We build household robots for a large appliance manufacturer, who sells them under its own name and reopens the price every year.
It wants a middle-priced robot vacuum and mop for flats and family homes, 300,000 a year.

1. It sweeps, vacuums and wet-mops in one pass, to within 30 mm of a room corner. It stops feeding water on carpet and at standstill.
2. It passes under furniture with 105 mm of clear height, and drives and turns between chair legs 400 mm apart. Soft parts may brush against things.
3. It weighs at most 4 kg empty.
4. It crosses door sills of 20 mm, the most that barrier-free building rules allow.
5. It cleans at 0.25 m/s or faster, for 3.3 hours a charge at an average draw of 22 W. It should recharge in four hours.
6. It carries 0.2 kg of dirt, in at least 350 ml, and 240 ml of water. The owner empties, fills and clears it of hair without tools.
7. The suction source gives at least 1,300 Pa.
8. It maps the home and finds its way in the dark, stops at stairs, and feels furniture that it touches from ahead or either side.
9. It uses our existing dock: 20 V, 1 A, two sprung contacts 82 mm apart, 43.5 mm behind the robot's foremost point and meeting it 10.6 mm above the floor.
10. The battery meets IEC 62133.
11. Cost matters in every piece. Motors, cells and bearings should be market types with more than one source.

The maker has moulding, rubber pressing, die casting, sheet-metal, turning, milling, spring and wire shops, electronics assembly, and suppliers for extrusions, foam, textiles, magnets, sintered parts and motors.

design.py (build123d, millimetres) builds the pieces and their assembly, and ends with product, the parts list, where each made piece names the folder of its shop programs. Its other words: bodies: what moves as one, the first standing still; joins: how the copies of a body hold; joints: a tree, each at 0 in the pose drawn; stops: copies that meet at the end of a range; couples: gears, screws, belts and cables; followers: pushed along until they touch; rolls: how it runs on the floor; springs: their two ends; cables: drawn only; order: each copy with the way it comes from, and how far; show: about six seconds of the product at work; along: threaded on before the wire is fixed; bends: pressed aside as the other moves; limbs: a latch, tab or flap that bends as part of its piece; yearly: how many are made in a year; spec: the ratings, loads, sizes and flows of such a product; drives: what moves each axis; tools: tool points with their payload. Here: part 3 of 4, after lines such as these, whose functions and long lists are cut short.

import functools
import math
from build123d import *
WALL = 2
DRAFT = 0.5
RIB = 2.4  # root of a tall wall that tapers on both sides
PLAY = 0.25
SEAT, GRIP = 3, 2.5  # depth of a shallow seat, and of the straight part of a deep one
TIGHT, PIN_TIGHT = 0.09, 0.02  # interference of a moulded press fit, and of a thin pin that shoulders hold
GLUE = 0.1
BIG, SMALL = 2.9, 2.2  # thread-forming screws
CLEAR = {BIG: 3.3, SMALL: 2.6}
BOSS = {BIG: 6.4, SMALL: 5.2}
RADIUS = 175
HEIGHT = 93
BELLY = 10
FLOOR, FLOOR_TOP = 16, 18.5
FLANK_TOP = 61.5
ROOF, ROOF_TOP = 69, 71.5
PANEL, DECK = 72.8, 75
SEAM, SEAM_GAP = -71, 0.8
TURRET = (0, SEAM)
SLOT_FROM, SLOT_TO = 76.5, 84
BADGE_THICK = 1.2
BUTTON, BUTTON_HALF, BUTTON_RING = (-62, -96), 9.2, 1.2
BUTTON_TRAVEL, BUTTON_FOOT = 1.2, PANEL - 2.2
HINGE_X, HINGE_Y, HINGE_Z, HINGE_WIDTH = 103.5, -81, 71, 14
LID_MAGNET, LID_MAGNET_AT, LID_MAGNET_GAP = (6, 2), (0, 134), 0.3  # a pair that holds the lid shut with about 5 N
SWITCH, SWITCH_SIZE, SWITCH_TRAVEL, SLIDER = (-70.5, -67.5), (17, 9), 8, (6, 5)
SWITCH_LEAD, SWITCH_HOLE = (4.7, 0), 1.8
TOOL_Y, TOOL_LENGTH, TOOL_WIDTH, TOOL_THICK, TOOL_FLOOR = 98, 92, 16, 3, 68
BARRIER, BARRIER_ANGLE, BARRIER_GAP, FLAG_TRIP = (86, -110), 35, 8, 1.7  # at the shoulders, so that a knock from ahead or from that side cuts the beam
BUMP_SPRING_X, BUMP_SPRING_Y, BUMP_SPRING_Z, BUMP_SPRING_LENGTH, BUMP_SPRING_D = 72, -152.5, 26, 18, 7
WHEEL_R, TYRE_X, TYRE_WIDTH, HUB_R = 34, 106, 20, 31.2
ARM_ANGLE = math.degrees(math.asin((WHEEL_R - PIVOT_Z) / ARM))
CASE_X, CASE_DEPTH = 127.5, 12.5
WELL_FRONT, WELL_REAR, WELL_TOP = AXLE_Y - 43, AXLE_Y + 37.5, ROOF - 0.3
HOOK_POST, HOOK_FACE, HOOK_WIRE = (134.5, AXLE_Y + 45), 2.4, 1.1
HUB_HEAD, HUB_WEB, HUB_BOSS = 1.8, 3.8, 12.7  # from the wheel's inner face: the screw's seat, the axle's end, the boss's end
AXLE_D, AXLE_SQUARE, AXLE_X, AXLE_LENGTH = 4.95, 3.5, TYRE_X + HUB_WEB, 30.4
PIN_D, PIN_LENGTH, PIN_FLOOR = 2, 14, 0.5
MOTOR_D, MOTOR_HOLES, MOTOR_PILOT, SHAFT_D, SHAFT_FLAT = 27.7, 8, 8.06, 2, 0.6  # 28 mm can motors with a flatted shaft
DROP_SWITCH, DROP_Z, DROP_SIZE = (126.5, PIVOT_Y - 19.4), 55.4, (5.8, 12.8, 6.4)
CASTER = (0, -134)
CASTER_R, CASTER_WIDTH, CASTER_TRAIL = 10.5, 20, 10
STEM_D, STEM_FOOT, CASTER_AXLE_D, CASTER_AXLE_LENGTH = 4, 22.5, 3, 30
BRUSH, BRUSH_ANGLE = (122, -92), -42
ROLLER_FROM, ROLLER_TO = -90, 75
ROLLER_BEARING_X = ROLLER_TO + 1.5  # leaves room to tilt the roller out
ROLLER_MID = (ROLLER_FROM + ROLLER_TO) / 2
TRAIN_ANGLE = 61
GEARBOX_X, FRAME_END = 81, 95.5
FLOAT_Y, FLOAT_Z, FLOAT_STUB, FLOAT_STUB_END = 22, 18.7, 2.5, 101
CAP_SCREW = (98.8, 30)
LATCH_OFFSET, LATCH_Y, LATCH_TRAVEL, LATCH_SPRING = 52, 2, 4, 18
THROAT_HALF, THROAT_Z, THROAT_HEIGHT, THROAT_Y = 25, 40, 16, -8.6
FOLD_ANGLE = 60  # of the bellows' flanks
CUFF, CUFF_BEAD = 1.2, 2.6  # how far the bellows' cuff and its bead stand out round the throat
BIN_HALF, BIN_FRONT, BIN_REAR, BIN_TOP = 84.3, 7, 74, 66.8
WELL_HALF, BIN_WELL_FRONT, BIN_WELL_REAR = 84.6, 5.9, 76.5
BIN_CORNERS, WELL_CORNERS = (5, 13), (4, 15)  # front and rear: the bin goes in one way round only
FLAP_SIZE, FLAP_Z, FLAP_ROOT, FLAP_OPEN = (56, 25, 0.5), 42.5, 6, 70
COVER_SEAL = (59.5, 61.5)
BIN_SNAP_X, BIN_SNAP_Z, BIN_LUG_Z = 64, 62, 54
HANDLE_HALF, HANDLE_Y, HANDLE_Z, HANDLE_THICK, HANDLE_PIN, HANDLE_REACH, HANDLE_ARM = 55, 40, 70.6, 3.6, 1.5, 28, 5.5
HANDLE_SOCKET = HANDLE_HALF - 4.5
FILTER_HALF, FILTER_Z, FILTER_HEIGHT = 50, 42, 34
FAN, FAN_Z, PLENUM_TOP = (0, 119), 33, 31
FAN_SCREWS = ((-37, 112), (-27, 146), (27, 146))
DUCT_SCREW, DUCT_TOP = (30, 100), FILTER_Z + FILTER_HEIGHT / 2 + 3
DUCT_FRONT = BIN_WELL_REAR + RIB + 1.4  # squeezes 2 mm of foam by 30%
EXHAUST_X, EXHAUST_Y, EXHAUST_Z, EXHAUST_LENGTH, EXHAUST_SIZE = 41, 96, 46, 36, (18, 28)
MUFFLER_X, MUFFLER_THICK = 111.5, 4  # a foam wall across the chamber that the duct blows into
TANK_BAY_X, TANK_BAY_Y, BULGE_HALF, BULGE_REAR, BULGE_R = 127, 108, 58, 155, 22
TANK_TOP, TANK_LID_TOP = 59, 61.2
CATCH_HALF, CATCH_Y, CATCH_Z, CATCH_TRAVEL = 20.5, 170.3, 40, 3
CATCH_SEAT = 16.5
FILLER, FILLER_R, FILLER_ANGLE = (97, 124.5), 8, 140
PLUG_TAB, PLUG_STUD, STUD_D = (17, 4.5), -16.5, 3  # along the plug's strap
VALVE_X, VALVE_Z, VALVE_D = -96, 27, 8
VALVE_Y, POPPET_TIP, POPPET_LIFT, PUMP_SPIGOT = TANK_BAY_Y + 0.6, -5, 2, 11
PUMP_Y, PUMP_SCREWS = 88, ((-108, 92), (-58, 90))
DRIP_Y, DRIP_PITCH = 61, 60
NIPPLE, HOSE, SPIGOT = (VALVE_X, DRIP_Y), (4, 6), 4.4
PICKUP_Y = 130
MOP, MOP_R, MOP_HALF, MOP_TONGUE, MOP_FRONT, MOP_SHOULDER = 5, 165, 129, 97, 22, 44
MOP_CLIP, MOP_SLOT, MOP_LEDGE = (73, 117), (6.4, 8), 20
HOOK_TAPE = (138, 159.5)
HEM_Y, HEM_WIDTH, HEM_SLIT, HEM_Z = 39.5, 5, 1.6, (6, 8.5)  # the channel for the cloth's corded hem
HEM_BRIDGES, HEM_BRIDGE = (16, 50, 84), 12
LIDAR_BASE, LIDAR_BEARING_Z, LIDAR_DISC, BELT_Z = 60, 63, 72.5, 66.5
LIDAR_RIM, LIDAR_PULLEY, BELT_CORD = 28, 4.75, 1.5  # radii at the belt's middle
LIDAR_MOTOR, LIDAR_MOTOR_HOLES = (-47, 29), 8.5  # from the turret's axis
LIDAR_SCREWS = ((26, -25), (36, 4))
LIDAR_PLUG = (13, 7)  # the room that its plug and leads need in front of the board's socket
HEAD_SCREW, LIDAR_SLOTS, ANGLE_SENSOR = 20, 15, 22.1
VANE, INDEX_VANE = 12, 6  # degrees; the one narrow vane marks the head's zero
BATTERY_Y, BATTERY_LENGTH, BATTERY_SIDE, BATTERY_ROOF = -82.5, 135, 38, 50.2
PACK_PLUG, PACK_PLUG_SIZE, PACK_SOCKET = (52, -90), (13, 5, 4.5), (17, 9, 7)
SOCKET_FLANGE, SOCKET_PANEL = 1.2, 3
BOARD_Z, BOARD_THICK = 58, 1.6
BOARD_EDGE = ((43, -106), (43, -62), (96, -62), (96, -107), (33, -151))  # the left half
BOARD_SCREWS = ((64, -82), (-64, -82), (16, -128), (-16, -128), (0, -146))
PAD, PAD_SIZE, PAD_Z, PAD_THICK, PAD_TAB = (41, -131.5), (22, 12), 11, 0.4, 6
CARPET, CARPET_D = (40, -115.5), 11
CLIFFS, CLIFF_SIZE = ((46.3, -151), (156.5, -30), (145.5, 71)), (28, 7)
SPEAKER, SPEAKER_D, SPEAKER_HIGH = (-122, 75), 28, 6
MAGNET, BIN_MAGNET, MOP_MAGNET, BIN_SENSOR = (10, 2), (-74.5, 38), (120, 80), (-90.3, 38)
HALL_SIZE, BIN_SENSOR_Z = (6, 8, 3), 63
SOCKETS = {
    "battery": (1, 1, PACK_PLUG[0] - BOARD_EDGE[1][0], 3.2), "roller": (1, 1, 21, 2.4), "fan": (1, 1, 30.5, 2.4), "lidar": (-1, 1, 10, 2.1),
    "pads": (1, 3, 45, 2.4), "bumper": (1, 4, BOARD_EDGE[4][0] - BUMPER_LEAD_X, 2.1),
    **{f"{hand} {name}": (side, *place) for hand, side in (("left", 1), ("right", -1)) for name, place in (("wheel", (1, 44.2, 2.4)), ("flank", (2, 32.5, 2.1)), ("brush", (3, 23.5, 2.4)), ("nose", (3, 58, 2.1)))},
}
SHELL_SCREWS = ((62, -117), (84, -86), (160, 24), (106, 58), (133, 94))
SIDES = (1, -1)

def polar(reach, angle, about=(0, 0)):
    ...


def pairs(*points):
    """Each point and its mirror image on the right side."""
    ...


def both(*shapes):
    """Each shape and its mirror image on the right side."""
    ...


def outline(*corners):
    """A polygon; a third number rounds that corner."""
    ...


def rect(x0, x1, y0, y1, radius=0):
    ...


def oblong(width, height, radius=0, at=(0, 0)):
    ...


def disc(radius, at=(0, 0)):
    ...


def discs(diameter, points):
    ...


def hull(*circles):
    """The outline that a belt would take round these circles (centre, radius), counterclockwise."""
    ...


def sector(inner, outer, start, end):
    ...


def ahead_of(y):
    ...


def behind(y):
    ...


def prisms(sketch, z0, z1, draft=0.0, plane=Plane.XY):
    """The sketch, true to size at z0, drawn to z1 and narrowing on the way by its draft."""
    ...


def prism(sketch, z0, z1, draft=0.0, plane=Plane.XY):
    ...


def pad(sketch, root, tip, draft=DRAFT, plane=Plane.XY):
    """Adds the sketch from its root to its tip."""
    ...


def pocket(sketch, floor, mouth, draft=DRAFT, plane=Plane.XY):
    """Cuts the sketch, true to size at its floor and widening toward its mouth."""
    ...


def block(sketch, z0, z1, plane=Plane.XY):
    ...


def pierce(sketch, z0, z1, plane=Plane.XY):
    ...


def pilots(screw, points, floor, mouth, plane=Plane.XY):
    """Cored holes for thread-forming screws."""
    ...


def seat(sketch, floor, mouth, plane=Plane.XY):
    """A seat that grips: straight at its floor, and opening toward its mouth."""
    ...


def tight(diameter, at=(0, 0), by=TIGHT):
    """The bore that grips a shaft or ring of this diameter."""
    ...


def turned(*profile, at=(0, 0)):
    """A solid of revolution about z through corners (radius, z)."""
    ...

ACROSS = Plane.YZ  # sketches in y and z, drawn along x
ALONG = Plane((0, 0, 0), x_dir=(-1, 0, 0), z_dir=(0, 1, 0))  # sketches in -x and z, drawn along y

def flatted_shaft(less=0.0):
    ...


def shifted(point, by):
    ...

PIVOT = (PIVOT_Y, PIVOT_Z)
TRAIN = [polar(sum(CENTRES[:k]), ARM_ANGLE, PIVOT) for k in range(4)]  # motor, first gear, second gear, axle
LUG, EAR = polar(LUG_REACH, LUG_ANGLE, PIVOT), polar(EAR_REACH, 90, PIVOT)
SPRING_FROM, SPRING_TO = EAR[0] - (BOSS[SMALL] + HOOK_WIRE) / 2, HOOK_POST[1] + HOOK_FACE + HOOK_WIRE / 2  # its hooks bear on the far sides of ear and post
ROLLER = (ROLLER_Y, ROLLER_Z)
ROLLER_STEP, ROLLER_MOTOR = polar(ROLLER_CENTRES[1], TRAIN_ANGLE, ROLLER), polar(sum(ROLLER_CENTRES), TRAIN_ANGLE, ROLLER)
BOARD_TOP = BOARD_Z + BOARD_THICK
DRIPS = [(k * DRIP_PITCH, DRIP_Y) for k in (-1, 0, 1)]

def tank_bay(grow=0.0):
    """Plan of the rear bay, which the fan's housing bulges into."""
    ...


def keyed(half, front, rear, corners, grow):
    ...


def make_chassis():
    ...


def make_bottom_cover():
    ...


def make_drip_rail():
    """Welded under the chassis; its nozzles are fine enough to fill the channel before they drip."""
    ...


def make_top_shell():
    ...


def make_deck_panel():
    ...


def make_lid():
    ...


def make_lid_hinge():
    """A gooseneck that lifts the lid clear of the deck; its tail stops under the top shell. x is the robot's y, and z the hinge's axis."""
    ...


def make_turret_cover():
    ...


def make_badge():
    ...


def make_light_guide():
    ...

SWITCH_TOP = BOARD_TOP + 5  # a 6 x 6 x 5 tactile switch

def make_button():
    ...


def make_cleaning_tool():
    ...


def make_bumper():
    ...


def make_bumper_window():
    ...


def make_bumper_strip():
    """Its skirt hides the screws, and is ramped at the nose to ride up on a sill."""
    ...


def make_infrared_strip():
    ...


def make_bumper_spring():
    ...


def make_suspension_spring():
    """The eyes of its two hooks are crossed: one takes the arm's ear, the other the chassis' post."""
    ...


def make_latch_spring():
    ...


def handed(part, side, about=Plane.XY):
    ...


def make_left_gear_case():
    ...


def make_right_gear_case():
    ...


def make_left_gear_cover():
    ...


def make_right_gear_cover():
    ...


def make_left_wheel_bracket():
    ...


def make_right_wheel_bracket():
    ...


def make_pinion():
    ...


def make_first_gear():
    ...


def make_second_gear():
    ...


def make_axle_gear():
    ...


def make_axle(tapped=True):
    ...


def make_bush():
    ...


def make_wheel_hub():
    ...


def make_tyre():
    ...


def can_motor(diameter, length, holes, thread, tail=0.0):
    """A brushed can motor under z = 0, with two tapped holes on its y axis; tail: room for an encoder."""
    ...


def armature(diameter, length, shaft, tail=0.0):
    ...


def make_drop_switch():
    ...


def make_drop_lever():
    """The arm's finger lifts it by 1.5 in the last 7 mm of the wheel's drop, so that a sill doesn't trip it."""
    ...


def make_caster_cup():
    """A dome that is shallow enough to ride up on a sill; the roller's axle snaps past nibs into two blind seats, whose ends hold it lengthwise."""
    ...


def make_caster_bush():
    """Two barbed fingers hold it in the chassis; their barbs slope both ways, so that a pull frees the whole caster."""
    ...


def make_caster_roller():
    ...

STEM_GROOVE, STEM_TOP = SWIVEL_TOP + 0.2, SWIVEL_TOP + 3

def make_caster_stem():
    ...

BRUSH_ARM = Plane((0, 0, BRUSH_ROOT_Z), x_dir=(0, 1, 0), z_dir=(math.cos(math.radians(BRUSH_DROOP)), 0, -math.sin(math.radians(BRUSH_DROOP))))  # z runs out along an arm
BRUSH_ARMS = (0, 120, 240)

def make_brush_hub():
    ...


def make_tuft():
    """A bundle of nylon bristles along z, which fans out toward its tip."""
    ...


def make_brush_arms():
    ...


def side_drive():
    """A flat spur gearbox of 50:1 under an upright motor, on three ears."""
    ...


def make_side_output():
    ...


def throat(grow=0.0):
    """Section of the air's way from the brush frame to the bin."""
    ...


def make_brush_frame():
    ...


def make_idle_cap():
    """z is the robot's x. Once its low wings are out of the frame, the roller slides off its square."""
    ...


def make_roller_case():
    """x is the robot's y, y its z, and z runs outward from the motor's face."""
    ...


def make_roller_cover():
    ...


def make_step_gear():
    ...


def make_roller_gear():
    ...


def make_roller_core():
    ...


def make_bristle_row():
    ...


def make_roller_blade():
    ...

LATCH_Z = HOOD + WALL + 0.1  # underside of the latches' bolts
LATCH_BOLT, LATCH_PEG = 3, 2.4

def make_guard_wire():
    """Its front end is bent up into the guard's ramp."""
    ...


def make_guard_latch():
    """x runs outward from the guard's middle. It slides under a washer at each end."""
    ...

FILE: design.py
def make_pivot_cap():
    with BuildPart() as cap:
        block(rect(-2.6, 2.6, FLOAT_Y - CAP_SCREW[1] - 4.5, 3, 1), 0, WALL)
        pierce(disc(CLEAR[SMALL] / 2), 0, WALL)
    return cap.part


def make_bellows():
    """z is the robot's y, from the brush frame to the bin. Each end is buttoned into its wall, and two deep folds with a wall of 0.55 let the frame float."""
    front, wall, face = THROAT_Y + 0.8, BIN_WELL_FRONT - RIB, BIN_FRONT + 0.55
    bead, tip = THROAT_Y - 2.4, THROAT_Y - 3.8
    run = (wall - 1.4 - front) / 4
    depth = run * math.tan(math.radians(FOLD_ANGLE))

    def folds(grow, root, crest):
        sleeve = lambda by: prism(throat(grow + by), front, front + 4 * run)
        flanks = [prism(throat(grow), front + k * run, front + (k + way) * run, -FOLD_ANGLE) for k, way in ((0, 1), (2, -1), (2, 1), (4, -1))]
        return sleeve(root).fuse(*flanks) & sleeve(depth - crest)

    with BuildPart() as bellows:
        add(folds(0.5, 0.35, 0.8))
        block(throat(5), THROAT_Y - 0.8, front)  # flange and bead grip the frame's wall between them
        block(throat(CUFF), bead, front)
        pad(throat(CUFF_BEAD), bead, tip, 45)
        block(throat(4), wall - 1.4, wall + 0.1)
        block(throat(1.5), wall, BIN_WELL_FRONT)
        block(throat(6), BIN_WELL_FRONT - 0.1, BIN_WELL_FRONT + 0.3)
        pad(throat(6), BIN_WELL_FRONT + 0.3, face, 71)  # bevelled, so that the bin slides past it
        pierce(throat(0.2), tip, face)
        add(folds(-0.6, 0.8, 0.35), mode=Mode.SUBTRACT)
    return bellows.part


# Bin, filter and fan

def bin_plan(grow=0.0):
    return keyed(BIN_HALF, BIN_FRONT, BIN_REAR, BIN_CORNERS, grow)


def bin_windows():
    """The openings of the front wall and of the rear wall, sketched in -x and z."""
    snaps = [oblong(10.6, 2, 0, (side * BIN_SNAP_X, BIN_SNAP_Z + 1)) for side in SIDES]
    return [oblong(2 * THROAT_HALF, THROAT_HEIGHT, 4, (0, THROAT_Z)), *snaps], [oblong(2 * FILTER_HALF - TIGHT, FILTER_HEIGHT - TIGHT, 2, (0, FILTER_Z))]


def make_bin():
    with BuildPart() as tub:
        pad(bin_plan(), BIN_TOP, FLOOR_TOP)
        chamfer(tub.edges().group_by(Axis.Z)[0], 2.6, 1.3)
        add(prism(bin_plan(-WALL), BIN_TOP, FLOOR_TOP + WALL, DRAFT), mode=Mode.SUBTRACT)
        lug = outline((BIN_REAR - 0.5, BIN_LUG_Z), (BIN_REAR + 0.8, BIN_LUG_Z), (BIN_REAR + 0.8, BIN_LUG_Z + 0.6), (BIN_REAR - 0.5, BIN_LUG_Z + 3))
        add(both(prism(lug, BIN_SNAP_X - 4, BIN_SNAP_X + 4, plane=ACROSS)))
        front, rear = bin_windows()
        pierce(front, BIN_FRONT - 1, BIN_FRONT + 3, ALONG)
        pierce(rear, BIN_REAR - 3, BIN_REAR + 1, ALONG)
    return tub.part


def tab_windows():
    return [rect(side * BIN_SNAP_X - 4.3, side * BIN_SNAP_X + 4.3, BIN_LUG_Z - 0.15, BIN_LUG_Z + 3.5) for side in SIDES]


def make_bin_cover():
    """Hooks under the tub's front wall; two thumbs lift the rear tabs off their lugs to empty the bin."""
    top = BIN_TOP + WALL
    with BuildPart() as cover:
        block(bin_plan(), BIN_TOP, top)
        pad(bin_plan(-WALL - 0.1), BIN_TOP, COVER_SEAL[1])
        block(bin_plan(-WALL - 1), COVER_SEAL[1], COVER_SEAL[0] - 0.1)
        pocket(bin_plan(-WALL - 2.3), BIN_TOP, COVER_SEAL[0] - 0.1)
        y = BIN_FRONT + WALL
        barb = outline((y + 0.5, BIN_SNAP_Z + 0.1), (y + 0.1, BIN_SNAP_Z + 0.1), (y - 0.6, BIN_SNAP_Z + 1.9), (y + 0.5, BIN_SNAP_Z + 1.9))
        add(both(prism(barb, BIN_SNAP_X - 5, BIN_SNAP_X + 5, plane=ACROSS)))
        tab = lambda front: both(rect(BIN_SNAP_X - 7, BIN_SNAP_X + 7, front, BIN_REAR + 1.7))
        block(tab(BIN_REAR - 1), BIN_TOP, top)
        pad(tab(BIN_REAR + 0.1), BIN_TOP, BIN_LUG_Z - 6)
        pierce(tab_windows(), BIN_REAR, BIN_REAR + 2, ALONG)
        block(disc(MAGNET[0] / 2 + 1.4, BIN_MAGNET) - disc((MAGNET[0] + GLUE) / 2, BIN_MAGNET), BIN_TOP, BIN_TOP - MAGNET[1])
        lug = disc(2, (HANDLE_Y, HANDLE_Z)) + rect(HANDLE_Y - 2, HANDLE_Y + 2, top - 1, HANDLE_Z)
        add(both(prism(lug - disc(HANDLE_PIN / 2 + 0.1, (HANDLE_Y, HANDLE_Z)), HANDLE_HALF + 0.2, HANDLE_HALF + 3.2, plane=ACROSS)))
    return cover.part


def make_cover_seal():
    """Stretched round the cover's skirt below the snap windows, and squeezed by a fifth in the tub."""
    with BuildPart() as seal:
        block(bin_plan(0.2 - WALL), *COVER_SEAL)
        chamfer(seal.edges().group_by(Axis.Z)[0], 0.5)
        pierce(bin_plan(-WALL - 1.05), *COVER_SEAL)
    return seal.part


def make_bin_flap():
    """Fast to the front wall along its top; the fan's draught lifts it, and it keeps the dirt in when that stops."""
    with BuildPart() as flap:
        block(oblong(*FLAP_SIZE[:2], 3), 0, FLAP_SIZE[2])
    return flap.part


def make_bin_handle():
    """Lies folded on the cover; the origin is on its hinge."""
    with BuildPart() as handle:
        block(rect(-HANDLE_HALF, HANDLE_HALF, -10, HANDLE_REACH, 8) - rect(HANDLE_ARM - HANDLE_HALF, HANDLE_HALF - HANDLE_ARM, -20, HANDLE_REACH - 10, 4) - ahead_of(0), -HANDLE_THICK / 2, HANDLE_THICK / 2)
        add(both(prism(disc(HANDLE_THICK / 2), HANDLE_HALF - HANDLE_ARM, HANDLE_HALF, plane=ACROSS)))
        add(both(prism(tight(HANDLE_PIN, by=PIN_TIGHT), HANDLE_SOCKET, HANDLE_HALF, plane=ACROSS)), mode=Mode.SUBTRACT)
    return handle.part


def make_filter():
    """A pleated cartridge; z = 0 is the bin's rear face."""
    pleats = [(-FILTER_HALF + 1.5 + k * (2 * FILTER_HALF - 3) / 40, -1 if k % 2 else -7) for k in range(41)]
    with BuildPart() as cartridge:
        block(oblong(2 * FILTER_HALF, FILTER_HEIGHT, 2), -11.5, 0)
        block(oblong(2 * FILTER_HALF + 4, FILTER_HEIGHT + 4, 3), 0, 1)
        pierce(oblong(2 * FILTER_HALF - 4, FILTER_HEIGHT - 4), -11.5, 1)
        block(outline(*pleats, *((x, z - 0.8) for x, z in pleats[::-1])), 1 - FILTER_HEIGHT / 2, FILTER_HEIGHT / 2 - 1, Plane.XZ)
    return cartridge.part


def make_sponge():
    with BuildPart() as sponge:
        block(oblong(2 * FILTER_HALF - 6, FILTER_HEIGHT - 6, 0.5), 0, 3)
    return sponge.part


def make_mesh():
    """Its rim plugs into the filter's frame, and pulls out for washing the sponge."""
    with BuildPart() as mesh:
        block(oblong(2 * FILTER_HALF - 0.4, FILTER_HEIGHT - 0.4, 2), 0, 0.5)
        block(oblong(2 * FILTER_HALF - 4 + TIGHT, FILTER_HEIGHT - 4 + TIGHT) - oblong(2 * FILTER_HALF - 6, FILTER_HEIGHT - 6), 0.5, 3.5)
    return mesh.part


def make_filter_seal():
    with BuildPart() as seal:
        block(oblong(2 * FILTER_HALF + 4, FILTER_HEIGHT + 4, 3) - oblong(2 * FILTER_HALF - 4, FILTER_HEIGHT - 4, 1), 0, 2.5)  # squeezed 25 to 37%
    return seal.part


def make_fan_duct():
    """Open below and in front, where the chassis closes it: from the filter down and under the fan."""
    front = BIN_WELL_REAR + RIB
    plenum = lambda half: rect(-half, half, front + 4, FAN[1]) + disc(half, FAN)
    with BuildPart() as duct:
        pad(rect(-FILTER_HALF, FILTER_HALF, front, front + 7.8), FLOOR_TOP, DUCT_TOP)
        pad(plenum(24), FLOOR_TOP, PLENUM_TOP, 1)
        block(both(hull((DUCT_SCREW, 3.6), ((22, DUCT_SCREW[1]), 3.6))), FLOOR_TOP, FLOOR_TOP + WALL)
        pocket(rect(2.4 - FILTER_HALF, FILTER_HALF - 2.4, front - 2, front + 5.5), DUCT_TOP - WALL, FLOOR_TOP)
        pocket(plenum(21.8), PLENUM_TOP - WALL, FLOOR_TOP, 1)
        add(prism(ahead_of(DUCT_FRONT), FLOOR_TOP, DUCT_TOP, DRAFT), mode=Mode.SUBTRACT)  # the rim leans as the well's wall does
        pierce([disc(15, FAN), *discs(CLEAR[SMALL], pairs(DUCT_SCREW))], FLOOR_TOP, PLENUM_TOP)
    return duct.part


def make_duct_seal():
    """Closed-cell foam between the duct's rim and the bin well, so that the fan draws through the filter only."""
    height = DUCT_TOP - FLOOR_TOP
    with BuildPart() as seal:
        block(rect(-FILTER_HALF, FILTER_HALF, 0.1, height) - rect(3 - FILTER_HALF, FILTER_HALF - 3, 0, height - 3), 0, 2)
    return seal.part


def make_fan_seal():
    with BuildPart() as seal:
        block(disc(22) - disc(15), 0, 3)
    return seal.part


def exhaust_section(grow=0.0):
    return oblong(EXHAUST_SIZE[0] + 2 * grow, EXHAUST_SIZE[1] + 2 * grow, 3.5 + grow)


def make_fan_case():
    top, outlet = FAN_Z + 26.5, Plane((0, EXHAUST_Y, EXHAUST_Z), x_dir=(0, 1, 0), z_dir=(1, 0, 0))
    volute = lambda grow: hull((shifted(FAN, (-1.5, -1)), 30 + grow), (shifted(FAN, (1, 2.5)), 27 + grow))
    with BuildPart() as case:
        block(volute(0), FAN_Z, top)
        block(exhaust_section(-1.8), 0, EXHAUST_X + SEAT, outlet)
        block([hull((at, 3.6), ((at[0] * 0.6, FAN[1] + (at[1] - FAN[1]) * 0.6), 5)) for at in FAN_SCREWS], FAN_Z, FAN_Z + WALL)
        block(disc(15, FAN), top, top + 5.5)
        pierce(volute(-1.5), FAN_Z + 1.5, top - 1.5)
        block(disc(13, FAN), top - 9, top)  # the brushless motor, with two ball bearings
        pierce(exhaust_section(-3), 0, EXHAUST_X + SEAT, outlet)
        pierce([disc(14, FAN), *discs(CLEAR[BIG], FAN_SCREWS)], FAN_Z, FAN_Z + WALL)
        pierce(disc(1.53, FAN), top - 9, top - 4)
        pierce(disc(10.2, FAN), top - 4, top + 3.2)
    return case.part


def make_impeller():
    top = FAN_Z + 26.5
    with BuildPart() as impeller:
        block(disc(25) - disc(13), FAN_Z + 2.2, FAN_Z + 3.2)
        block([outline(polar(13.5, 0), polar(20, -22), polar(24.8, -46), polar(24.8, -49), polar(19.4, -25), polar(13.5, -5)).rotate(Axis.Z, 40 * k) for k in range(9)], FAN_Z + 3.2, top - 11)  # swept backward
        block(disc(25), top - 11, top - 9.6)
        block(disc(1.5), top - 10, top)
        block(disc(10), top - 3.9, top + 3.1)
    return impeller.part


def make_exhaust_duct():
    with BuildPart() as duct:
        pad(exhaust_section(), 0, EXHAUST_LENGTH)
        add(prism(exhaust_section(-2.2), 0, EXHAUST_LENGTH, DRAFT), mode=Mode.SUBTRACT)
        pierce(exhaust_section(GLUE / 2 - 1.8), 0, SEAT)
    return duct.part


def make_muffler():
    """Ten times the duct's section, so that the air passes it at 2 m/s. x is the robot's y, and y its z."""
    with BuildPart() as muffler:
        block(rect(WELL_REAR + RIB - 0.5, TANK_BAY_Y - RIB + 0.5, FLOOR_TOP, ROOF + 0.3, 0.5), 0, MUFFLER_THICK)
    return muffler.part


# Tank, pump and mop plate

def tank_plan(grow=0.0):
    return tank_bay(grow - 0.4) & disc(RADIUS - 0.2 + grow)


def catch_pocket(grow=0.0):
    return rect(-CATCH_HALF - 3.3 - grow, CATCH_HALF + 3.3 + grow, CATCH_Y - 2.3 - grow, RADIUS + 5)


def clip_wells(grow=0.0):
    return both(rect(MOP_CLIP[0] - 5.9 - grow, MOP_CLIP[0] + 5.9 + grow, TANK_BAY_Y - 3, MOP_CLIP[1] + 7.4 + grow, 2.5))


def along_plug(sketch):
    return sketch.rotate(Axis.Z, FILLER_ANGLE).translate((*FILLER, 0))


def plug_plan(grow=0.0, finger=0.0):
    """The fill plug's flange with its tab, lengthened by room for a finger, and the strap to its stud."""
    tab, half = PLUG_TAB
    return hull(((0, 0), FILLER_R + 3 + grow), ((tab + finger, 0), half + finger / 4 + grow)) + hull(((0, 0), STUD_D + grow), ((PLUG_STUD, 0), STUD_D + grow))


def make_tank():
    with BuildPart() as tank:
        pad(tank_plan(), TANK_TOP, BELLY)
        add(turned((0, BELLY), (MOP_R + 4, BELLY), (RADIUS + 1, FLOOR + 1), (RADIUS + 1, ROOF), (0, ROOF)), mode=Mode.INTERSECT)
        room = prism(tank_plan(-WALL), TANK_TOP, BELLY + WALL, DRAFT) & turned((0, BELLY), (MOP_R + 1.2, BELLY), (RADIUS - 1.8, FLOOR + 1), (RADIUS - 1.8, ROOF), (0, ROOF))
        # The catch's dry pocket with its spring's guides, and two dry wells for the mop plate's clips
        walls = prisms(catch_pocket(RIB) - catch_pocket(), BELLY, TANK_TOP, DRAFT) + prisms(both(rect(2.2, 3.9, CATCH_Y - 3, RADIUS)), BELLY, CATCH_Z - CATCH_TRAVEL - 3, DRAFT) + prisms(clip_wells(), BELLY, TANK_TOP, DRAFT)
        add(room.cut(*walls, prism(rect(-0.9, 0.9, CATCH_Y - 3, RADIUS), BELLY, CATCH_SEAT, DRAFT)), mode=Mode.SUBTRACT)
        pocket(both(oblong(7, 10, 0, MOP_CLIP)), MOP_LEDGE, TANK_TOP)
        pocket(both(oblong(*MOP_SLOT, 0, MOP_CLIP)), MOP_LEDGE, BELLY)
        foot = (VALVE_X, PICKUP_Y)
        pad((disc(HOSE[1] / 2 + 1.7, foot) - disc(HOSE[1] / 2, foot)) & behind(PICKUP_Y - 1), BELLY + WALL, VALVE_Z - 7)  # keeps the pickup hose bent down to the floor
        pocket(rect(-CATCH_HALF - PLAY, CATCH_HALF + PLAY, CATCH_Y - 0.5, RADIUS + 1), CATCH_Z - CATCH_TRAVEL, TANK_TOP)
        pierce(disc((VALVE_D + GLUE) / 2, (-VALVE_X, VALVE_Z)), TANK_BAY_Y, TANK_BAY_Y + 3.4, ALONG)
    return tank.part


def make_tank_lid():
    with BuildPart() as lid:
        block(tank_plan() + both(rect(BULGE_HALF - RIB, BULGE_HALF + 2, TANK_BAY_Y + 3, BULGE_REAR - BULGE_R + 6)), TANK_TOP, TANK_LID_TOP)  # its wings ride on the fan's housing
        block(tank_plan(-WALL - 0.1) - tank_plan(-WALL - 1.5) - catch_pocket(RIB + 0.2) - clip_wells(0.2), TANK_TOP, TANK_TOP - 2)
        block(along_plug(plug_plan(1.8, 10)) & tank_plan(-WALL - 0.1), TANK_TOP, TANK_TOP - 2)
        pierce(along_plug(plug_plan(0.2, 10)), TANK_LID_TOP - 2, TANK_LID_TOP)
        pierce([disc(FILLER_R, FILLER), along_plug(disc(STUD_D / 2 - 0.1, (PLUG_STUD, 0))), rect(-10.3, 10.3, CATCH_Y - 2.2, CATCH_Y + 2.3)], TANK_TOP - 2, TANK_LID_TOP)
    return lid.part


def make_tank_catch():
    """Pressed down, its tooth leaves the top shell's rim."""
    back, top = CATCH_Y - 1.9, TANK_TOP
    with BuildPart() as catch:  # sketched in -x and z, with z the robot's y
        block(rect(-CATCH_HALF - 3, CATCH_HALF + 3, CATCH_Z, top, 0.6), back, CATCH_Y + 0.3)
        pad(rect(-CATCH_HALF, CATCH_HALF, CATCH_Z, top, 1.5), CATCH_Y + 0.3, RADIUS)
        add(prism(disc(RADIUS - 0.4), 0, HEIGHT, plane=Plane.XZ.rotated((180, 0, 0))), mode=Mode.INTERSECT)
        pocket(rect(2 - CATCH_HALF, CATCH_HALF - 2, CATCH_Z + 4.5, top - 2, 1), CATCH_Y + 1, back)
        pocket(rect(4 - CATCH_HALF, CATCH_HALF - 4, CATCH_Z + 2, CATCH_Z + 3.6, 0.5), CATCH_Y + 1, RADIUS)
        block(outline((top - 1, back), (FLANK_TOP - 0.2, back), (FLANK_TOP + 2.4, CATCH_Y + 1.2), (FLANK_TOP + 2.4, CATCH_Y + 2), (top - 1, CATCH_Y + 2)), -10, 10, ACROSS)
        block(disc(1.3, (0, CATCH_Y)), -CATCH_Z - 0.5, 3 - CATCH_Z, Plane.XZ)
    return catch.part

def make_fill_plug():
    """A finger peels it up by its tab, and it stays tethered by its stud."""
    r = STUD_D / 2
    with BuildPart() as plug:
        block(plug_plan(), 0, 2)
        pierce(rect(PLUG_TAB[0] - 3, 40, -20, 20), 0, 1)
        add(turned((FILLER_R + 0.3, 0), (FILLER_R + 0.3, -2.3), (FILLER_R + 0.7, -2.8), (FILLER_R - 0.6, -4.5), (FILLER_R - 1.8, -4.5), (FILLER_R - 1.9, 0)))
        add(turned((0, 0), (r, 0), (r, -2.2), (r + 0.6, -2.3), (r - 0.6, -5), (0, -5), at=(PLUG_STUD, 0)))
        pierce(disc(0.3), 0, 2)  # lets air in as the pump draws; surface tension keeps 48 mm of water from running out
    return plug.part


def make_outlet_valve():
    """z is the robot's y, from the tank's front face; it shuts when the tank is drawn out."""
    with BuildPart() as valve:
        add(turned((1.4, -7.5), (2.1, -7.5), (2.5, -6.5), (2.5, -1), (VALVE_D / 2 + 1, -1), (VALVE_D / 2 + 1, 0), (VALVE_D / 2, 0), (VALVE_D / 2, 8), (SPIGOT / 2, 8), (SPIGOT / 2, 12), (1.4, 12),
                   (1.4, 7), (2.8, 7), (2.8, 0), (1.4, 0)))
    return valve.part


def make_valve_poppet():
    with BuildPart() as poppet:
        block(disc(2), POPPET_LIFT, POPPET_LIFT + 1.5)
        block(disc(1.37) & oblong(3, 0.9), POPPET_TIP, POPPET_LIFT)  # its flat stem slides in the valve's bore
    return poppet.part


def make_valve_probe():
    """Stands on the pump's spigot inside the socket, and pushes the tank's valve open; the water passes either side of its bar."""
    with BuildPart() as probe:
        block(disc(SPIGOT / 2 + 0.2) - (disc(1.5) - oblong(4, 0.9)), 0, 1)
        pad(oblong(1.6, 0.9), 1, VALVE_Y + POPPET_TIP - PUMP_Y - PUMP_SPIGOT)
    return probe.part


SOCKET_COLLAR = TANK_BAY_Y - RIB - PUMP_Y - 8


def make_water_socket():
    """Shut in between the pump and the bay's wall, which its collar is too wide to pass; both bores are squeezed 11 to 13%."""
    spigot, collar = PUMP_SPIGOT - 8, SOCKET_COLLAR
    with BuildPart() as socket:
        add(turned((1.95, 0), (4.2, 0), (4.2, collar - 2), (7.8, collar - 2), (7.8, collar), (4.2, collar), (4.2, 11), (3.2, 11), (2.25, 10), (2.25, spigot + 1), (SPIGOT / 2 + 0.1, spigot + 1), (SPIGOT / 2 + 0.1, spigot), (1.95, spigot)))
    return socket.part


def make_pump():
    head = VALVE_Z - FLOOR_TOP
    with BuildPart() as pump:
        block(oblong(16, 2 * head, 3, (PUMP_Y, VALVE_Z)), VALVE_X - 8, VALVE_X + 12, ACROSS)
        block(disc(7.7, (PUMP_Y, VALVE_Z)), VALVE_X + 12, VALVE_X + 33, ACROSS)
        block(disc(SPIGOT / 2, (-VALVE_X, VALVE_Z)), PUMP_Y, PUMP_Y + PUMP_SPIGOT, ALONG)
        block(disc(SPIGOT / 2, (VALVE_X, PUMP_Y)), VALVE_Z, VALVE_Z + head + 6)
        block(hull(*((at, 3.6) for at in PUMP_SCREWS)), FLOOR_TOP, FLOOR_TOP + WALL)
        pierce(disc(1.4, (-VALVE_X, VALVE_Z)), PUMP_Y - 2, PUMP_Y + PUMP_SPIGOT, ALONG)
        pierce(disc(1.2, (VALVE_X, PUMP_Y)), VALVE_Z - 2, VALVE_Z + head + 6)
        pierce(discs(CLEAR[SMALL], PUMP_SCREWS), FLOOR_TOP, FLOOR_TOP + WALL)
    return pump.part


def hose(radius, *corners):
    """Silicone hose through corners (y, z), in the plane of the tank's valve."""
    with BuildPart() as tube:
        with BuildLine() as path:
            FilletPolyline([(VALVE_X, y, z) for y, z in corners], radius=radius)
        with BuildSketch(Plane(path.line @ 0, z_dir=path.line % 0)):
            Circle(HOSE[1] / 2)
            Circle(HOSE[0] / 2, mode=Mode.SUBTRACT)
        sweep()
    return tube.part


def make_pump_hose():
    return hose(13, (PUMP_Y, 2 * VALVE_Z - FLOOR_TOP), (PUMP_Y, TANK_TOP), (DRIP_Y, TANK_TOP), (DRIP_Y, FLOOR_TOP + 1))


def make_pickup_hose():
    return hose(9, (TANK_BAY_Y + 8.6, VALVE_Z), (PICKUP_Y, VALVE_Z), (PICKUP_Y, BELLY + WALL + 1.5))


def mop_plan(grow=0.0):
    return rect(-MOP_HALF - grow, MOP_HALF + grow, MOP_SHOULDER - grow, 220, 32 + grow) & disc(MOP_R + grow)


def hem_plans(grow=0.0):
    """Where the hem's channel is bridged over, and between these where it has its lips: the mould's halves take turns to form it."""
    bridges = [oblong(HEM_BRIDGE, HEM_WIDTH + 2 * grow, 0, at) for at in pairs(*((x, HEM_Y) for x in HEM_BRIDGES))]
    return bridges, (oblong(2 * MOP_TONGUE + 2 * grow, HEM_WIDTH + 2 * grow, 0, (0, HEM_Y)) - bridges).faces()


def make_mop_plate():
    """Bare, as it is between washes: the cloth's corded hem slides into the channel from either end, and the rest clings to the hook strips."""
    top = MOP + WALL
    with BuildPart() as plate:
        block(mop_plan() + rect(-MOP_TONGUE, MOP_TONGUE, MOP_FRONT + 7, MOP_SHOULDER + 10), MOP, top)
        block(outline((MOP_FRONT, BELLY - 0.3), (MOP_FRONT, BELLY - 1.6), (MOP_FRONT + 5, MOP, 6), (MOP_FRONT + 8, MOP), (MOP_FRONT + 8, top), (MOP_FRONT + 5.6, top, 4), (MOP_FRONT + 1.6, BELLY - 0.3)), -MOP_TONGUE, MOP_TONGUE, ACROSS)
        block(mop_plan() - mop_plan(-1.8), top, BELLY - 0.4)
        block((mop_plan() - mop_plan(-1.8)) & behind(MOP_R - 15), top, BELLY)  # bears on the tank far behind the clips, so that the front stays up
        block(rect(-MOP_TONGUE, MOP_TONGUE, HEM_Y - HEM_WIDTH / 2 - 1.6, MOP_SHOULDER + 1), top, BELLY - 0.3)
        bridges, lips = hem_plans()
        pierce(bridges, MOP, HEM_Z[1])
        pierce(list(lips), HEM_Z[0], BELLY)
        pierce(oblong(2 * MOP_TONGUE, HEM_SLIT, 0, (0, HEM_Y)), MOP, HEM_Z[0])
        # Two pairs of prongs snap over the tank's ledges, and their 45 degree barbs let go at about 20 N
        half = MOP_SLOT[1] / 2
        barb = outline((half - 1, MOP_LEDGE - 0.2), (half - 0.2, MOP_LEDGE - 0.2), (half + 0.6, MOP_LEDGE + 0.7), (half - 0.3, MOP_LEDGE + 3), (half - 1, MOP_LEDGE + 3))
        prong = prism(rect(-3, 3, half - 1.35, half - 0.05), top, MOP_LEDGE + 3, DRAFT) + prism(barb, -2.8, 2.8, plane=ACROSS) + prism(rect(-3, 3, half - 1, half + 0.7), top, BELLY)
        clip = [prong, prong.rotate(Axis.Z, 180), *prisms(both(rect(4, 5.6, -6, 6)), top, BELLY)]
        add([part.translate((*at, 0)) for at in pairs(MOP_CLIP) for part in clip])
        block(disc(MAGNET[0] / 2 + 1.4, MOP_MAGNET) - disc((MAGNET[0] + GLUE) / 2, MOP_MAGNET), top, top + MAGNET[1])
        pierce(discs(10, DRIPS), MOP, top)
    return plate.part


def make_rear_hook_strip():
    with BuildPart() as strip:
        block(sector(*HOOK_TAPE, 65.5, 114.5), 0, 1)
    return strip.part


def make_side_hook_strip():
    inner = MOP_TONGUE + 5
    with BuildPart() as strip:
        block((outline((inner, MOP_SHOULDER + 6), (MOP_HALF - 3.5, MOP_SHOULDER + 6, 22), (MOP_HALF - 3.5, 100), (inner, 100)) + sector(*HOOK_TAPE, 39, 57)) & disc(HOOK_TAPE[1]), 0, 1)
    return strip.part


# Lidar, about the turret's axis
LIDAR_MOTOR_SCREWS = [shifted(LIDAR_MOTOR, (0, end * LIDAR_MOTOR_HOLES)) for end in SIDES]
HEAD_SEAT = LIDAR_DISC + 5.5


def make_lidar_base():
    top, tip = LIDAR_BASE + WALL, LIDAR_BEARING_Z + 6.5
    with BuildPart() as base:
        block(hull(((0, 0), LIDAR_RIM + 2), (LIDAR_MOTOR, 13)) + [hull((at, 3.6), ((at[0] / 2, at[1] / 2), 7)) for at in pairs(*LIDAR_SCREWS)], LIDAR_BASE, top)
        pad(disc(11.7), top, LIDAR_BEARING_Z, 5)
        block(disc((20 + TIGHT) / 2), LIDAR_BEARING_Z, LIDAR_BEARING_Z + GRIP)  # for a bearing 6804
        pad(disc((20 + TIGHT) / 2), LIDAR_BEARING_Z + GRIP, tip, 1.5)
        chamfer(base.edges().group_by(Axis.Z)[-1], 0.3)
        pocket(disc(8), tip, LIDAR_BASE, 1)
        pierce(oblong(LIDAR_PLUG[0], 2 * LIDAR_PLUG[1], 1, shifted(socket("lidar"), (0, -SEAM))), LIDAR_BASE, top)
        pierce([disc(3.2, LIDAR_MOTOR), oblong(7 + GLUE, 4 + GLUE, 0, (ANGLE_SENSOR, 0)), *discs(2.3, LIDAR_MOTOR_SCREWS), *discs(CLEAR[SMALL], pairs(*LIDAR_SCREWS))], LIDAR_BASE, top)
    return base.part


def belt_groove(radius, z):
    half = BELT_CORD / 2
    return turned((radius - half, z - half, half - 0.05), (radius + 2, z - half - 0.2), (radius + 2, z + half + 0.2), (radius - half, z + half, half - 0.05))


def make_lidar_rotor():
    shoulder, under = LIDAR_BEARING_Z + 7, LIDAR_DISC - WALL
    with BuildPart() as rotor:
        add(turned((8, LIDAR_DISC), (LIDAR_RIM, LIDAR_DISC), (LIDAR_RIM + 0.2, BELT_Z), (LIDAR_RIM + 0.2, BELT_Z - 2), (LIDAR_RIM - 2, BELT_Z - 2), (LIDAR_RIM - 2.1, under), (18.1, under), (18, LIDAR_BEARING_Z + 0.5),
                   (16.4, LIDAR_BEARING_Z + 0.5), (14.5, LIDAR_BEARING_Z + 2.5), (14.4, under), (8, under)))
        seat(tight(32), shoulder, LIDAR_BEARING_Z)  # for a bearing 6804
        add(belt_groove(LIDAR_RIM, BELT_Z), mode=Mode.SUBTRACT)
        pad([sector(ANGLE_SENSOR - 0.6, ANGLE_SENSOR + 0.6, k * 360 / LIDAR_SLOTS, k * 360 / LIDAR_SLOTS + (VANE if k else INDEX_VANE)) for k in range(LIDAR_SLOTS)], under, BELT_Z - 2, 1)
        pad(discs(BOSS[SMALL], pairs((HEAD_SCREW, 0))), LIDAR_DISC, HEAD_SEAT, 1)
        pilots(SMALL, pairs((HEAD_SCREW, 0)), LIDAR_DISC, HEAD_SEAT)
    return rotor.part


def make_lidar_pulley():
    with BuildPart() as pulley:
        block(disc(LIDAR_PULLEY + 0.3), -2, 2)
        add(belt_groove(LIDAR_PULLEY, 0), mode=Mode.SUBTRACT)
        pierce(flatted_shaft(PIN_TIGHT), -2, 2)  # the flat drives it, and the flat's end and the top shell hold it
    return pulley.part


def make_lidar_belt():
    path = hull(((0, 0), LIDAR_RIM), (LIDAR_MOTOR, LIDAR_PULLEY)).outer_wire()
    with BuildPart() as belt:
        with BuildSketch(Plane(path @ 0, z_dir=path % 0)):
            Circle(BELT_CORD / 2)
        sweep(path=path)
    return belt.part


def make_range_finder():
    """Laser and line sensor at a fixed angle, with the receiving coil underneath."""
    eye = (SLOT_FROM + SLOT_TO) / 2
    with BuildPart() as head:
        block(disc(LIDAR_RIM + 2), LIDAR_DISC, HEIGHT - 4.5)
        fillet(head.edges().group_by(Axis.Z)[-1], 2)
        block(disc(7), LIDAR_DISC - 2.4, LIDAR_DISC)
        pierce([disc(2.4, (10, eye)), disc(3.4, (-10, eye))], -LIDAR_RIM - 3, 6 - LIDAR_RIM, ALONG)
        pierce(discs(BOSS[SMALL] + 0.4, pairs((HEAD_SCREW, 0))), LIDAR_DISC, HEAD_SEAT)
        pierce(discs(CLEAR[SMALL], pairs((HEAD_SCREW, 0))), HEAD_SEAT, HEIGHT)
        pierce(discs(6, pairs((HEAD_SCREW, 0))), HEAD_SEAT + WALL, HEIGHT)
    return head.part


def make_lidar_coupler():
    with BuildPart() as coupler:
        block(disc(11), LIDAR_BASE - 1.2, LIDAR_BASE)
        block(disc(7.9) - disc(2), LIDAR_BASE, LIDAR_BEARING_Z + 6.3)
    return coupler.part


def make_angle_sensor():
    with BuildPart() as sensor:
        block(oblong(9, 6), LIDAR_BASE - 1.2, LIDAR_BASE)
        block(oblong(7, 4), LIDAR_BASE, BELT_Z + 1)
        pierce(oblong(2.6, 4), BELT_Z - 2.6, BELT_Z + 1)
    return sensor.part


# Electrics

def board_outline():
    return outline(*((x, y, 2) for x, y in BOARD_EDGE), *((-x, y, 2) for x, y in BOARD_EDGE[::-1]))


BOARD_CLEARINGS, BARRIERS = pairs(*SHELL_SCREWS[:2]), [(side * BARRIER[0], BARRIER[1], side * BARRIER_ANGLE) for side in SIDES]


def socket(name, along=0.0, out=0.0):
    """A point along the mouth of one of the board's sockets, or out in front of it."""
    side, edge, run, height = SOCKETS[name]
    start, end = (Vector(*corner) for corner in (*BOARD_EDGE, pairs(BOARD_EDGE[-1])[1])[edge:edge + 2])
    way = (end - start).normalized()
    at = start + way * (run + along) + Vector(-way.Y, way.X) * out
    return (side * at.X, at.Y, BOARD_TOP + height)


def make_main_board():
    with BuildPart() as board:
        block(board_outline() - discs(2.7, BOARD_SCREWS) - discs(8, BOARD_CLEARINGS) - discs(SWITCH_HOLE, [shifted(at, SWITCH) for at in pairs(SWITCH_LEAD)]), 0, BOARD_THICK)
    return board.part


def pad_face():
    return oblong(PAD_SIZE[0] - 2 * PAD_THICK, PAD_SIZE[1], 1.5) - disc(12, (0, PAD_SIZE[1] / 2 + 10))


def make_charging_pad(folded=True):
    """Its two tabs pass through the plinth and are folded over."""
    half, t, bend = PAD_SIZE[0] / 2, PAD_THICK, PAD_THICK
    with BuildPart() as contact:
        block(pad_face(), -t, 0)
        if folded:
            tab = outline((half - 1, -t), (half + t, -t, bend + t), (half + t, WALL + t, bend + t), (half - 3, WALL + t), (half - 3, WALL), (half, WALL, bend), (half, 0, bend), (half - 1, 0))
        else:
            tip = WALL + 3 - 2 * bend + math.pi / 2 * (bend + t / 2)
            tab = outline((half - 1, -t), (half + t, -t, bend + t), (half + t, tip), (half, tip), (half, 0, bend), (half - 1, 0))
        add(both(prism(tab, -PAD_TAB / 2, PAD_TAB / 2, plane=Plane.XZ)))
    return contact.part


def make_battery():
    """Eight 18650 cells, two by two and two long, with their protection board in one sleeve."""
    with BuildPart() as pack:
        block(oblong(BATTERY_SIDE, BATTERY_SIDE, 9.5), -BATTERY_LENGTH / 2, BATTERY_LENGTH / 2, ACROSS)
        pierce([disc(4, polar(BATTERY_SIDE / 2 + 2.8, 90 * k)) for k in range(4)], 2 - BATTERY_LENGTH / 2, BATTERY_LENGTH / 2 - 2, ACROSS)
        block(oblong(*PACK_PLUG_SIZE[:2], 0.5, (PACK_PLUG[0], PACK_PLUG[1] - BATTERY_Y)), BATTERY_SIDE / 2 - 1, BATTERY_SIDE / 2 + PACK_PLUG_SIZE[2])
    return pack.part


def snap_ears(end, catch, way, half=2.0):
    """Two barbs at the ends of a bought part, which catch at that height and slope off the way that it goes in."""
    return both(prism(outline((end - 0.2, catch), (end + 0.55, catch), (end - 0.2, catch + way * 2)), -half, half, plane=Plane.XZ))


def make_battery_socket():
    """Snaps up into the well's roof, where its flange takes the push of the pack's plug."""
    end = PACK_SOCKET[0] / 2
    with BuildPart() as receptacle:
        block(oblong(*PACK_SOCKET[:2], 0.5), 0, PACK_SOCKET[2])
        block(oblong(PACK_SOCKET[0] + 3, PACK_SOCKET[1] + 3, 0.5), 0, SOCKET_FLANGE)
        add(snap_ears(end, SOCKET_PANEL + 0.05, 1))
        pierce(both(rect(end - 1.5, end - 0.7, -3, 3)), SOCKET_FLANGE, PACK_SOCKET[2])
        pierce(oblong(*PACK_PLUG_SIZE[:2], 0.5), 0, PACK_PLUG_SIZE[2])
        pocket(oblong(*PACK_PLUG_SIZE[:2], 0.5), 1, 0, 40)
    return receptacle.part


def make_cliff_sensor():
    """Two legs snap through the floor's window; its plug's socket is on top."""
    leg = CLIFF_SIZE[0] / 2 - 1.55
    with BuildPart() as sensor:
        block(oblong(*CLIFF_SIZE, 1), 0, 12)
        block([oblong(8.4, 4.6, 1.5, (end * 6.3, 0)) for end in SIDES], -2, 0)
        block(oblong(8, 4), 12, 15)
        pierce(both(rect(leg - 1.8, leg + 2, -2.2, 2.2)), 0, 6)
        block(both(rect(leg - 1, leg, -1.5, 1.5)), FLOOR - FLOOR_TOP - 2.05, 6)
        add(snap_ears(leg, FLOOR - FLOOR_TOP - 0.05, -1, 1.5))
    return sensor.part


def make_carpet_sensor():
    with BuildPart() as sensor:
        block(disc(CARPET_D / 2), BELLY + 1, FLOOR_TOP)
        chamfer(sensor.edges().group_by(Axis.Z)[0], 1)
        block(disc(CARPET_D / 2 + 1.2), FLOOR_TOP, FLOOR_TOP + 4)
        add(snap_ears(CARPET_D / 2, FLOOR - 0.05, -1, 1.2))
        pierce(both(rect(CARPET_D / 2 - 1.8, CARPET_D / 2 - 0.9, -6, 6)), BELLY, FLOOR_TOP + 2.5)
    return sensor.part


def make_hall_switch():
    with BuildPart() as switch:
        block(oblong(*HALL_SIZE[:2], 0.5), 0, HALL_SIZE[2])
    return switch.part


def make_speaker():
    with BuildPart() as speaker:
        add(turned((0, 0), (SPEAKER_D / 2, 0), (SPEAKER_D / 2, SPEAKER_HIGH), (SPEAKER_D / 2 - 2, SPEAKER_HIGH), (4, 3.5), (0, 4.5)))
    return speaker.part


def make_power_switch():
    """Stands on the main board, so that the top shell carries no wire."""
    with BuildPart() as switch:
        block(oblong(*SWITCH_SIZE), BOARD_TOP, ROOF - 0.4)
        pierce(oblong(SWITCH_TRAVEL + SLIDER[0], SLIDER[1] + 0.2), ROOF - 4, ROOF)
    return switch.part


def make_switch_slider():
    with BuildPart() as slider:
        block(oblong(*SLIDER, 0.5, (-SWITCH_TRAVEL / 2, 0)), ROOF - 4, PANEL - 0.3)
    return slider.part


def make_light_barrier():
    with BuildPart() as barrier:
        block(oblong(BARRIER_GAP + 6, 4), 0, 7)
        pierce(oblong(BARRIER_GAP, 4), 2.2, 7)
    return barrier.part


def make_tactile_switch():
    with BuildPart() as switch:
        block(oblong(6, 6), 0, 3.5)
        pierce(disc(1.8), 2 - BUTTON_TRAVEL, 3.5)
    return switch.part


def make_switch_plunger():
    with BuildPart() as plunger:
        block(disc(1.75), 2, SWITCH_TOP - BOARD_TOP)
    return plunger.part


# Standard parts

def pan_screw(d, length, head, height, point=0.0):
    with BuildPart() as screw:
        add(turned((0, height), (head / 2, height, 0.55 * height), (head / 2, 0), (d / 2, 0), (d / 2, max(point, 0.25) - length), (0.1 * d if point else 0.38 * d, -length), (0, -length)))
        pierce(oblong(head / 2, head / 8) + oblong(head / 8, head / 2), 0.4 * height, height)
    return screw.part


def tapping_screw(d, length):
    return pan_screw(d, length, 1.9 * d, 0.83 * d, 0.8 * d)


def dowel(d, length):
    with BuildPart() as pin:
        block(disc(d / 2), 0, length)
        chamfer(pin.edges().filter_by(GeomType.CIRCLE), min(d, length) / 10)
    return pin.part


def ring(inner, outer, width):
    with BuildPart() as piece:
        block(disc(outer / 2) - disc(inner / 2), 0, width)
    return piece.part


def bearing(bore, outside, width):
    """Inner and outer ring."""
    step = 0.32 * (outside - bore)
    return ring(bore, bore + step, width), ring(bore + step + 0.1, outside, width)


def make_e_clip():
    with BuildPart() as clip:
        block(disc(3.5) - disc(1.6) - outline((0, 1.3), (4, 1.8), (4, -1.8), (0, -1.3)), 0, 0.6)
    return clip.part


# Placing

def sideways(side, x, at, angle=0.0):
    """A place whose z runs outward on that side, from x through the point (y, z)."""
    return Location(Plane((side * x, *at), x_dir=(0, *polar(1, angle)), z_dir=(side, 0, 0)))


def from_above(points, z):
    return [Pos(*at, z) for at in points]


def from_below(points, z):
    return [Pos(*at, z) * Rot(180, 0, 0) for at in points]


def rearward(x, y, z):
    """A place whose z runs to the rear, and whose y is up."""
    return Pos(x, y, z) * Location(ALONG)


WHEEL_MOTOR = (MOTOR_D, 22)  # diameter and length of each can motor
ROLLER_CAN = (MOTOR_D, 38)
LIDAR_CAN = (24.4, 12.3)
ENCODER = 4.5
GEARS_X, ROLLER_GEARS_X = CASE_X + WALL, GEARBOX_X + WALL
CASE_TOP = CASE_DEPTH + WALL
LIDAR_DRIVE = shifted(LIDAR_MOTOR, TURRET)
CASTER_AXLE = (CASTER[1] + CASTER_TRAIL, CASTER_R)
BRUSHES = [Pos(side * BRUSH[0], BRUSH[1], 0) * Rot(0, 0, 90 + side * (BRUSH_ANGLE - 90)) for side in SIDES]
SUSPENSION = [((side * HOOK_POST[0], SPRING_FROM, EAR[1]), (side * HOOK_POST[0], SPRING_TO, EAR[1])) for side in SIDES]
LATCH_SPRING_Z = LATCH_Z + LATCH_PEG / 2

if __name__ == "__main__":
    shell_screw, module_screw, small_screw = tapping_screw(BIG, 13), tapping_screw(BIG, 9.5), tapping_screw(SMALL, 6.5)
    turret_screw, hub_screw = tapping_screw(SMALL, 9.5), pan_screw(2, 5, 4, 1.6)
    motor_screw, lidar_screw = pan_screw(2.5, 5, 5, 2.1), pan_screw(2, 4, 4, 1.6)
    gear_pin, handle_pin, washer = dowel(PIN_D, PIN_LENGTH), dowel(HANDLE_PIN, 8), ring(3.2, 7, 0.5)
    idle_rings, roller_rings, lidar_rings = bearing(5, 11, 5), bearing(15, 24, 5), bearing(20, 32, 7)
    wheel_motor, wheel_armature = can_motor(*WHEEL_MOTOR, MOTOR_HOLES, 2.5, ENCODER), armature(*WHEEL_MOTOR, 6.8, ENCODER)
    pinion, first_gear, second_gear, axle_gear, axle, bush = make_pinion(), make_first_gear(), make_second_gear(), make_axle_gear(), make_axle(), make_bush()
    hub, tyre, suspension_spring, drop_switch, drop_lever = make_wheel_hub(), make_tyre(), make_suspension_spring(), make_drop_switch(), make_drop_lever()
    brush_hub, brush_arms, tuft, side_output = make_brush_hub(), make_brush_arms(), make_tuft(), make_side_output()
    bristles, blade, wire, latch, latch_spring, pivot_cap = make_bristle_row(), make_roller_blade(), make_guard_wire(), make_guard_latch(), make_latch_spring(), make_pivot_cap()
    hinge, lid_magnet, bumper_spring, side_strip = make_lid_hinge(), dowel(*LID_MAGNET), make_bumper_spring(), make_side_hook_strip()
    contact, cliff_sensor, barrier, hall_switch, magnet = make_charging_pad(), make_cliff_sensor(), make_light_barrier(), make_hall_switch(), dowel(*MAGNET)
    roller, lidar, flank = Pos(ROLLER_MID, *ROLLER), Pos(*TURRET, 0), lambda x: Pos(x, 0, 0) * Location(ACROSS)
    latches = [Pos(ROLLER_MID, LATCH_Y, 0) * Rot(0, 0, turn) for turn in (0, 180)]

    assembly = Compound(children=[
        Pos() * make_chassis(),  # Chassis-1
        Pos() * make_bottom_cover(),  # Bottom cover-1
        Pos() * make_drip_rail(),  # Drip rail-1
        Pos() * make_top_shell(),  # Top shell-1
        Pos() * make_deck_panel(),  # Deck panel-1
        Pos() * make_lid(),  # Lid-1
        *[flank(side * HINGE_X) * Pos(HINGE_Y, HINGE_Z) * hinge for side in SIDES],  # Lid hinge
        lidar * make_turret_cover(),  # Turret cover-1
        Pos(*TURRET, HEIGHT - BADGE_THICK) * make_badge(),  # Badge-1
        Pos(*BUTTON, 0) * make_light_guide(),  # Light guide-1
        Pos(*BUTTON, 0) * make_button(),  # Button-1
        Pos(0, TOOL_Y, TOOL_FLOOR) * make_cleaning_tool(),  # Cleaning tool-1
        Pos() * make_bumper(),  # Bumper-1
        Pos() * make_bumper_window(),  # Bumper window-1
        Pos() * make_bumper_strip(),  # Bumper strip-1
        Pos() * make_infrared_strip(),  # Infrared strip-1
        *[rearward(side * BUMP_SPRING_X, BUMP_SPRING_Y, BUMP_SPRING_Z) * bumper_spring for side in SIDES],  # Bumper spring
        flank(CASE_X) * make_left_gear_case(),  # Left gear case-1
        flank(-CASE_X) * make_right_gear_case(),  # Right gear case-1
        flank(CASE_X) * make_left_gear_cover(),  # Left gear cover-1
        flank(-CASE_X) * make_right_gear_cover(),  # Right gear cover-1
        Pos() * make_left_wheel_bracket(),  # Left wheel bracket-1
        Pos() * make_right_wheel_bracket(),  # Right wheel bracket-1
        *[sideways(side, CASE_X, PIVOT, ARM_ANGLE) * wheel_motor for side in SIDES],  # Wheel motor
        *[sideways(side, CASE_X, PIVOT, ARM_ANGLE) * wheel_armature for side in SIDES],  # Wheel armature
        *[sideways(side, GEARS_X + 0.4, PIVOT, ARM_ANGLE) * pinion for side in SIDES],  # Pinion
        *[sideways(side, GEARS_X, TRAIN[1], ARM_ANGLE) * first_gear for side in SIDES],  # First gear
        *[sideways(side, GEARS_X, TRAIN[2], ARM_ANGLE) * second_gear for side in SIDES],  # Second gear
        *[sideways(side, GEARS_X, TRAIN[3], ARM_ANGLE) * axle_gear for side in SIDES],  # Axle gear
        *[sideways(side, CASE_X + PIN_FLOOR, at) * gear_pin for side in SIDES for at in TRAIN[1:3]],  # Gear pin
        *[sideways(side, AXLE_X, TRAIN[3]) * axle for side in SIDES],  # Axle
        *[sideways(side, CASE_X + z, TRAIN[3]) * bush for side in SIDES for z in (-8.5, CASE_DEPTH - 3.5)],  # Bush
        *[sideways(side, TYRE_X, TRAIN[3]) * hub for side in SIDES],  # Wheel hub
        *[sideways(side, TYRE_X + HUB_HEAD, TRAIN[3]) * Rot(180, 0, 0) * hub_screw for side in SIDES],  # Hub screw
        *[sideways(side, TYRE_X, TRAIN[3]) * tyre for side in SIDES],  # Tyre
        *[rearward(*start) * Rot(0, 0, 90) * suspension_spring for start, _ in SUSPENSION],  # Suspension spring
        *[place * drop_switch for place in from_above(pairs(DROP_SWITCH), DROP_Z)],  # Drop switch
        *[place * drop_lever for place in from_above(pairs(DROP_SWITCH), DROP_Z)],  # Drop lever
        Pos(*CASTER, 0) * make_caster_cup(),  # Caster cup-1
        sideways(1, 0, CASTER_AXLE) * make_caster_roller(),  # Caster roller-1
        sideways(1, -CASTER_AXLE_LENGTH / 2, CASTER_AXLE) * dowel(CASTER_AXLE_D, CASTER_AXLE_LENGTH),  # Caster axle-1
        Pos(*CASTER, 0) * make_caster_stem(),  # Caster stem-1
        Pos(*CASTER, 0) * make_caster_bush(),  # Caster bush-1
        Pos(*CASTER, STEM_GROOVE) * make_e_clip(),  # Caster clip-1
        Pos(*BRUSH, 0) * handed(side_drive(), 1, Plane.YZ),  # Left brush drive-1
        Pos(-BRUSH[0], BRUSH[1], 0) * handed(side_drive(), -1, Plane.YZ),  # Right brush drive-1
        BRUSHES[0] * side_output,  # Left brush shaft-1
        BRUSHES[1] * side_output,  # Right brush shaft-1
        BRUSHES[0] * brush_hub,  # Left brush hub-1
        BRUSHES[1] * brush_hub,  # Right brush hub-1
        *[place * brush_arms for place in BRUSHES],  # Brush arms
        *[place * Rot(0, 0, angle) * Location(BRUSH_ARM) * tuft for place in BRUSHES for angle in BRUSH_ARMS],  # Tuft
        Pos() * make_brush_frame(),  # Brush frame-1
        flank(0) * make_idle_cap(),  # Idle cap-1

        flank(GEARBOX_X) * make_roller_case(),  # Roller gear case-1
        flank(GEARBOX_X) * make_roller_cover(),  # Roller gear cover-1
        sideways(1, GEARBOX_X, ROLLER_MOTOR, TRAIN_ANGLE + 180) * can_motor(*ROLLER_CAN, MOTOR_HOLES, 2.5),  # Roller motor-1
        sideways(1, GEARBOX_X, ROLLER_MOTOR, TRAIN_ANGLE + 180) * armature(*ROLLER_CAN, 11.9),  # Roller armature-1
        sideways(1, ROLLER_GEARS_X + 5.5, ROLLER_MOTOR, TRAIN_ANGLE + 180) * pinion,  # Pinion-3
        sideways(1, ROLLER_GEARS_X, ROLLER_STEP, TRAIN_ANGLE + 180) * make_step_gear(),  # Step gear-1
        sideways(1, GEARBOX_X + PIN_FLOOR, ROLLER_STEP) * gear_pin,  # Gear pin-5
        sideways(1, ROLLER_GEARS_X, ROLLER, TRAIN_ANGLE) * make_roller_gear(),  # Roller gear-1
        sideways(1, ROLLER_BEARING_X, ROLLER) * roller_rings[0],  # Roller bearing inner-1
        sideways(1, ROLLER_BEARING_X, ROLLER) * roller_rings[1],  # Roller bearing outer-1
        sideways(1, ROLLER_FROM, ROLLER) * idle_rings[0],  # Idle bearing inner-1
        sideways(1, ROLLER_FROM, ROLLER) * idle_rings[1],  # Idle bearing outer-1
        roller * Rot(TRAIN_ANGLE, 0, 0) * make_roller_core(),  # Roller core-1
        *[roller * Rot(TRAIN_ANGLE + turn, 0, 0) * bristles for turn in (0, 180)],  # Bristle row
        *[roller * Rot(TRAIN_ANGLE + turn, 0, 0) * blade for turn in (90, 270)],  # Roller blade
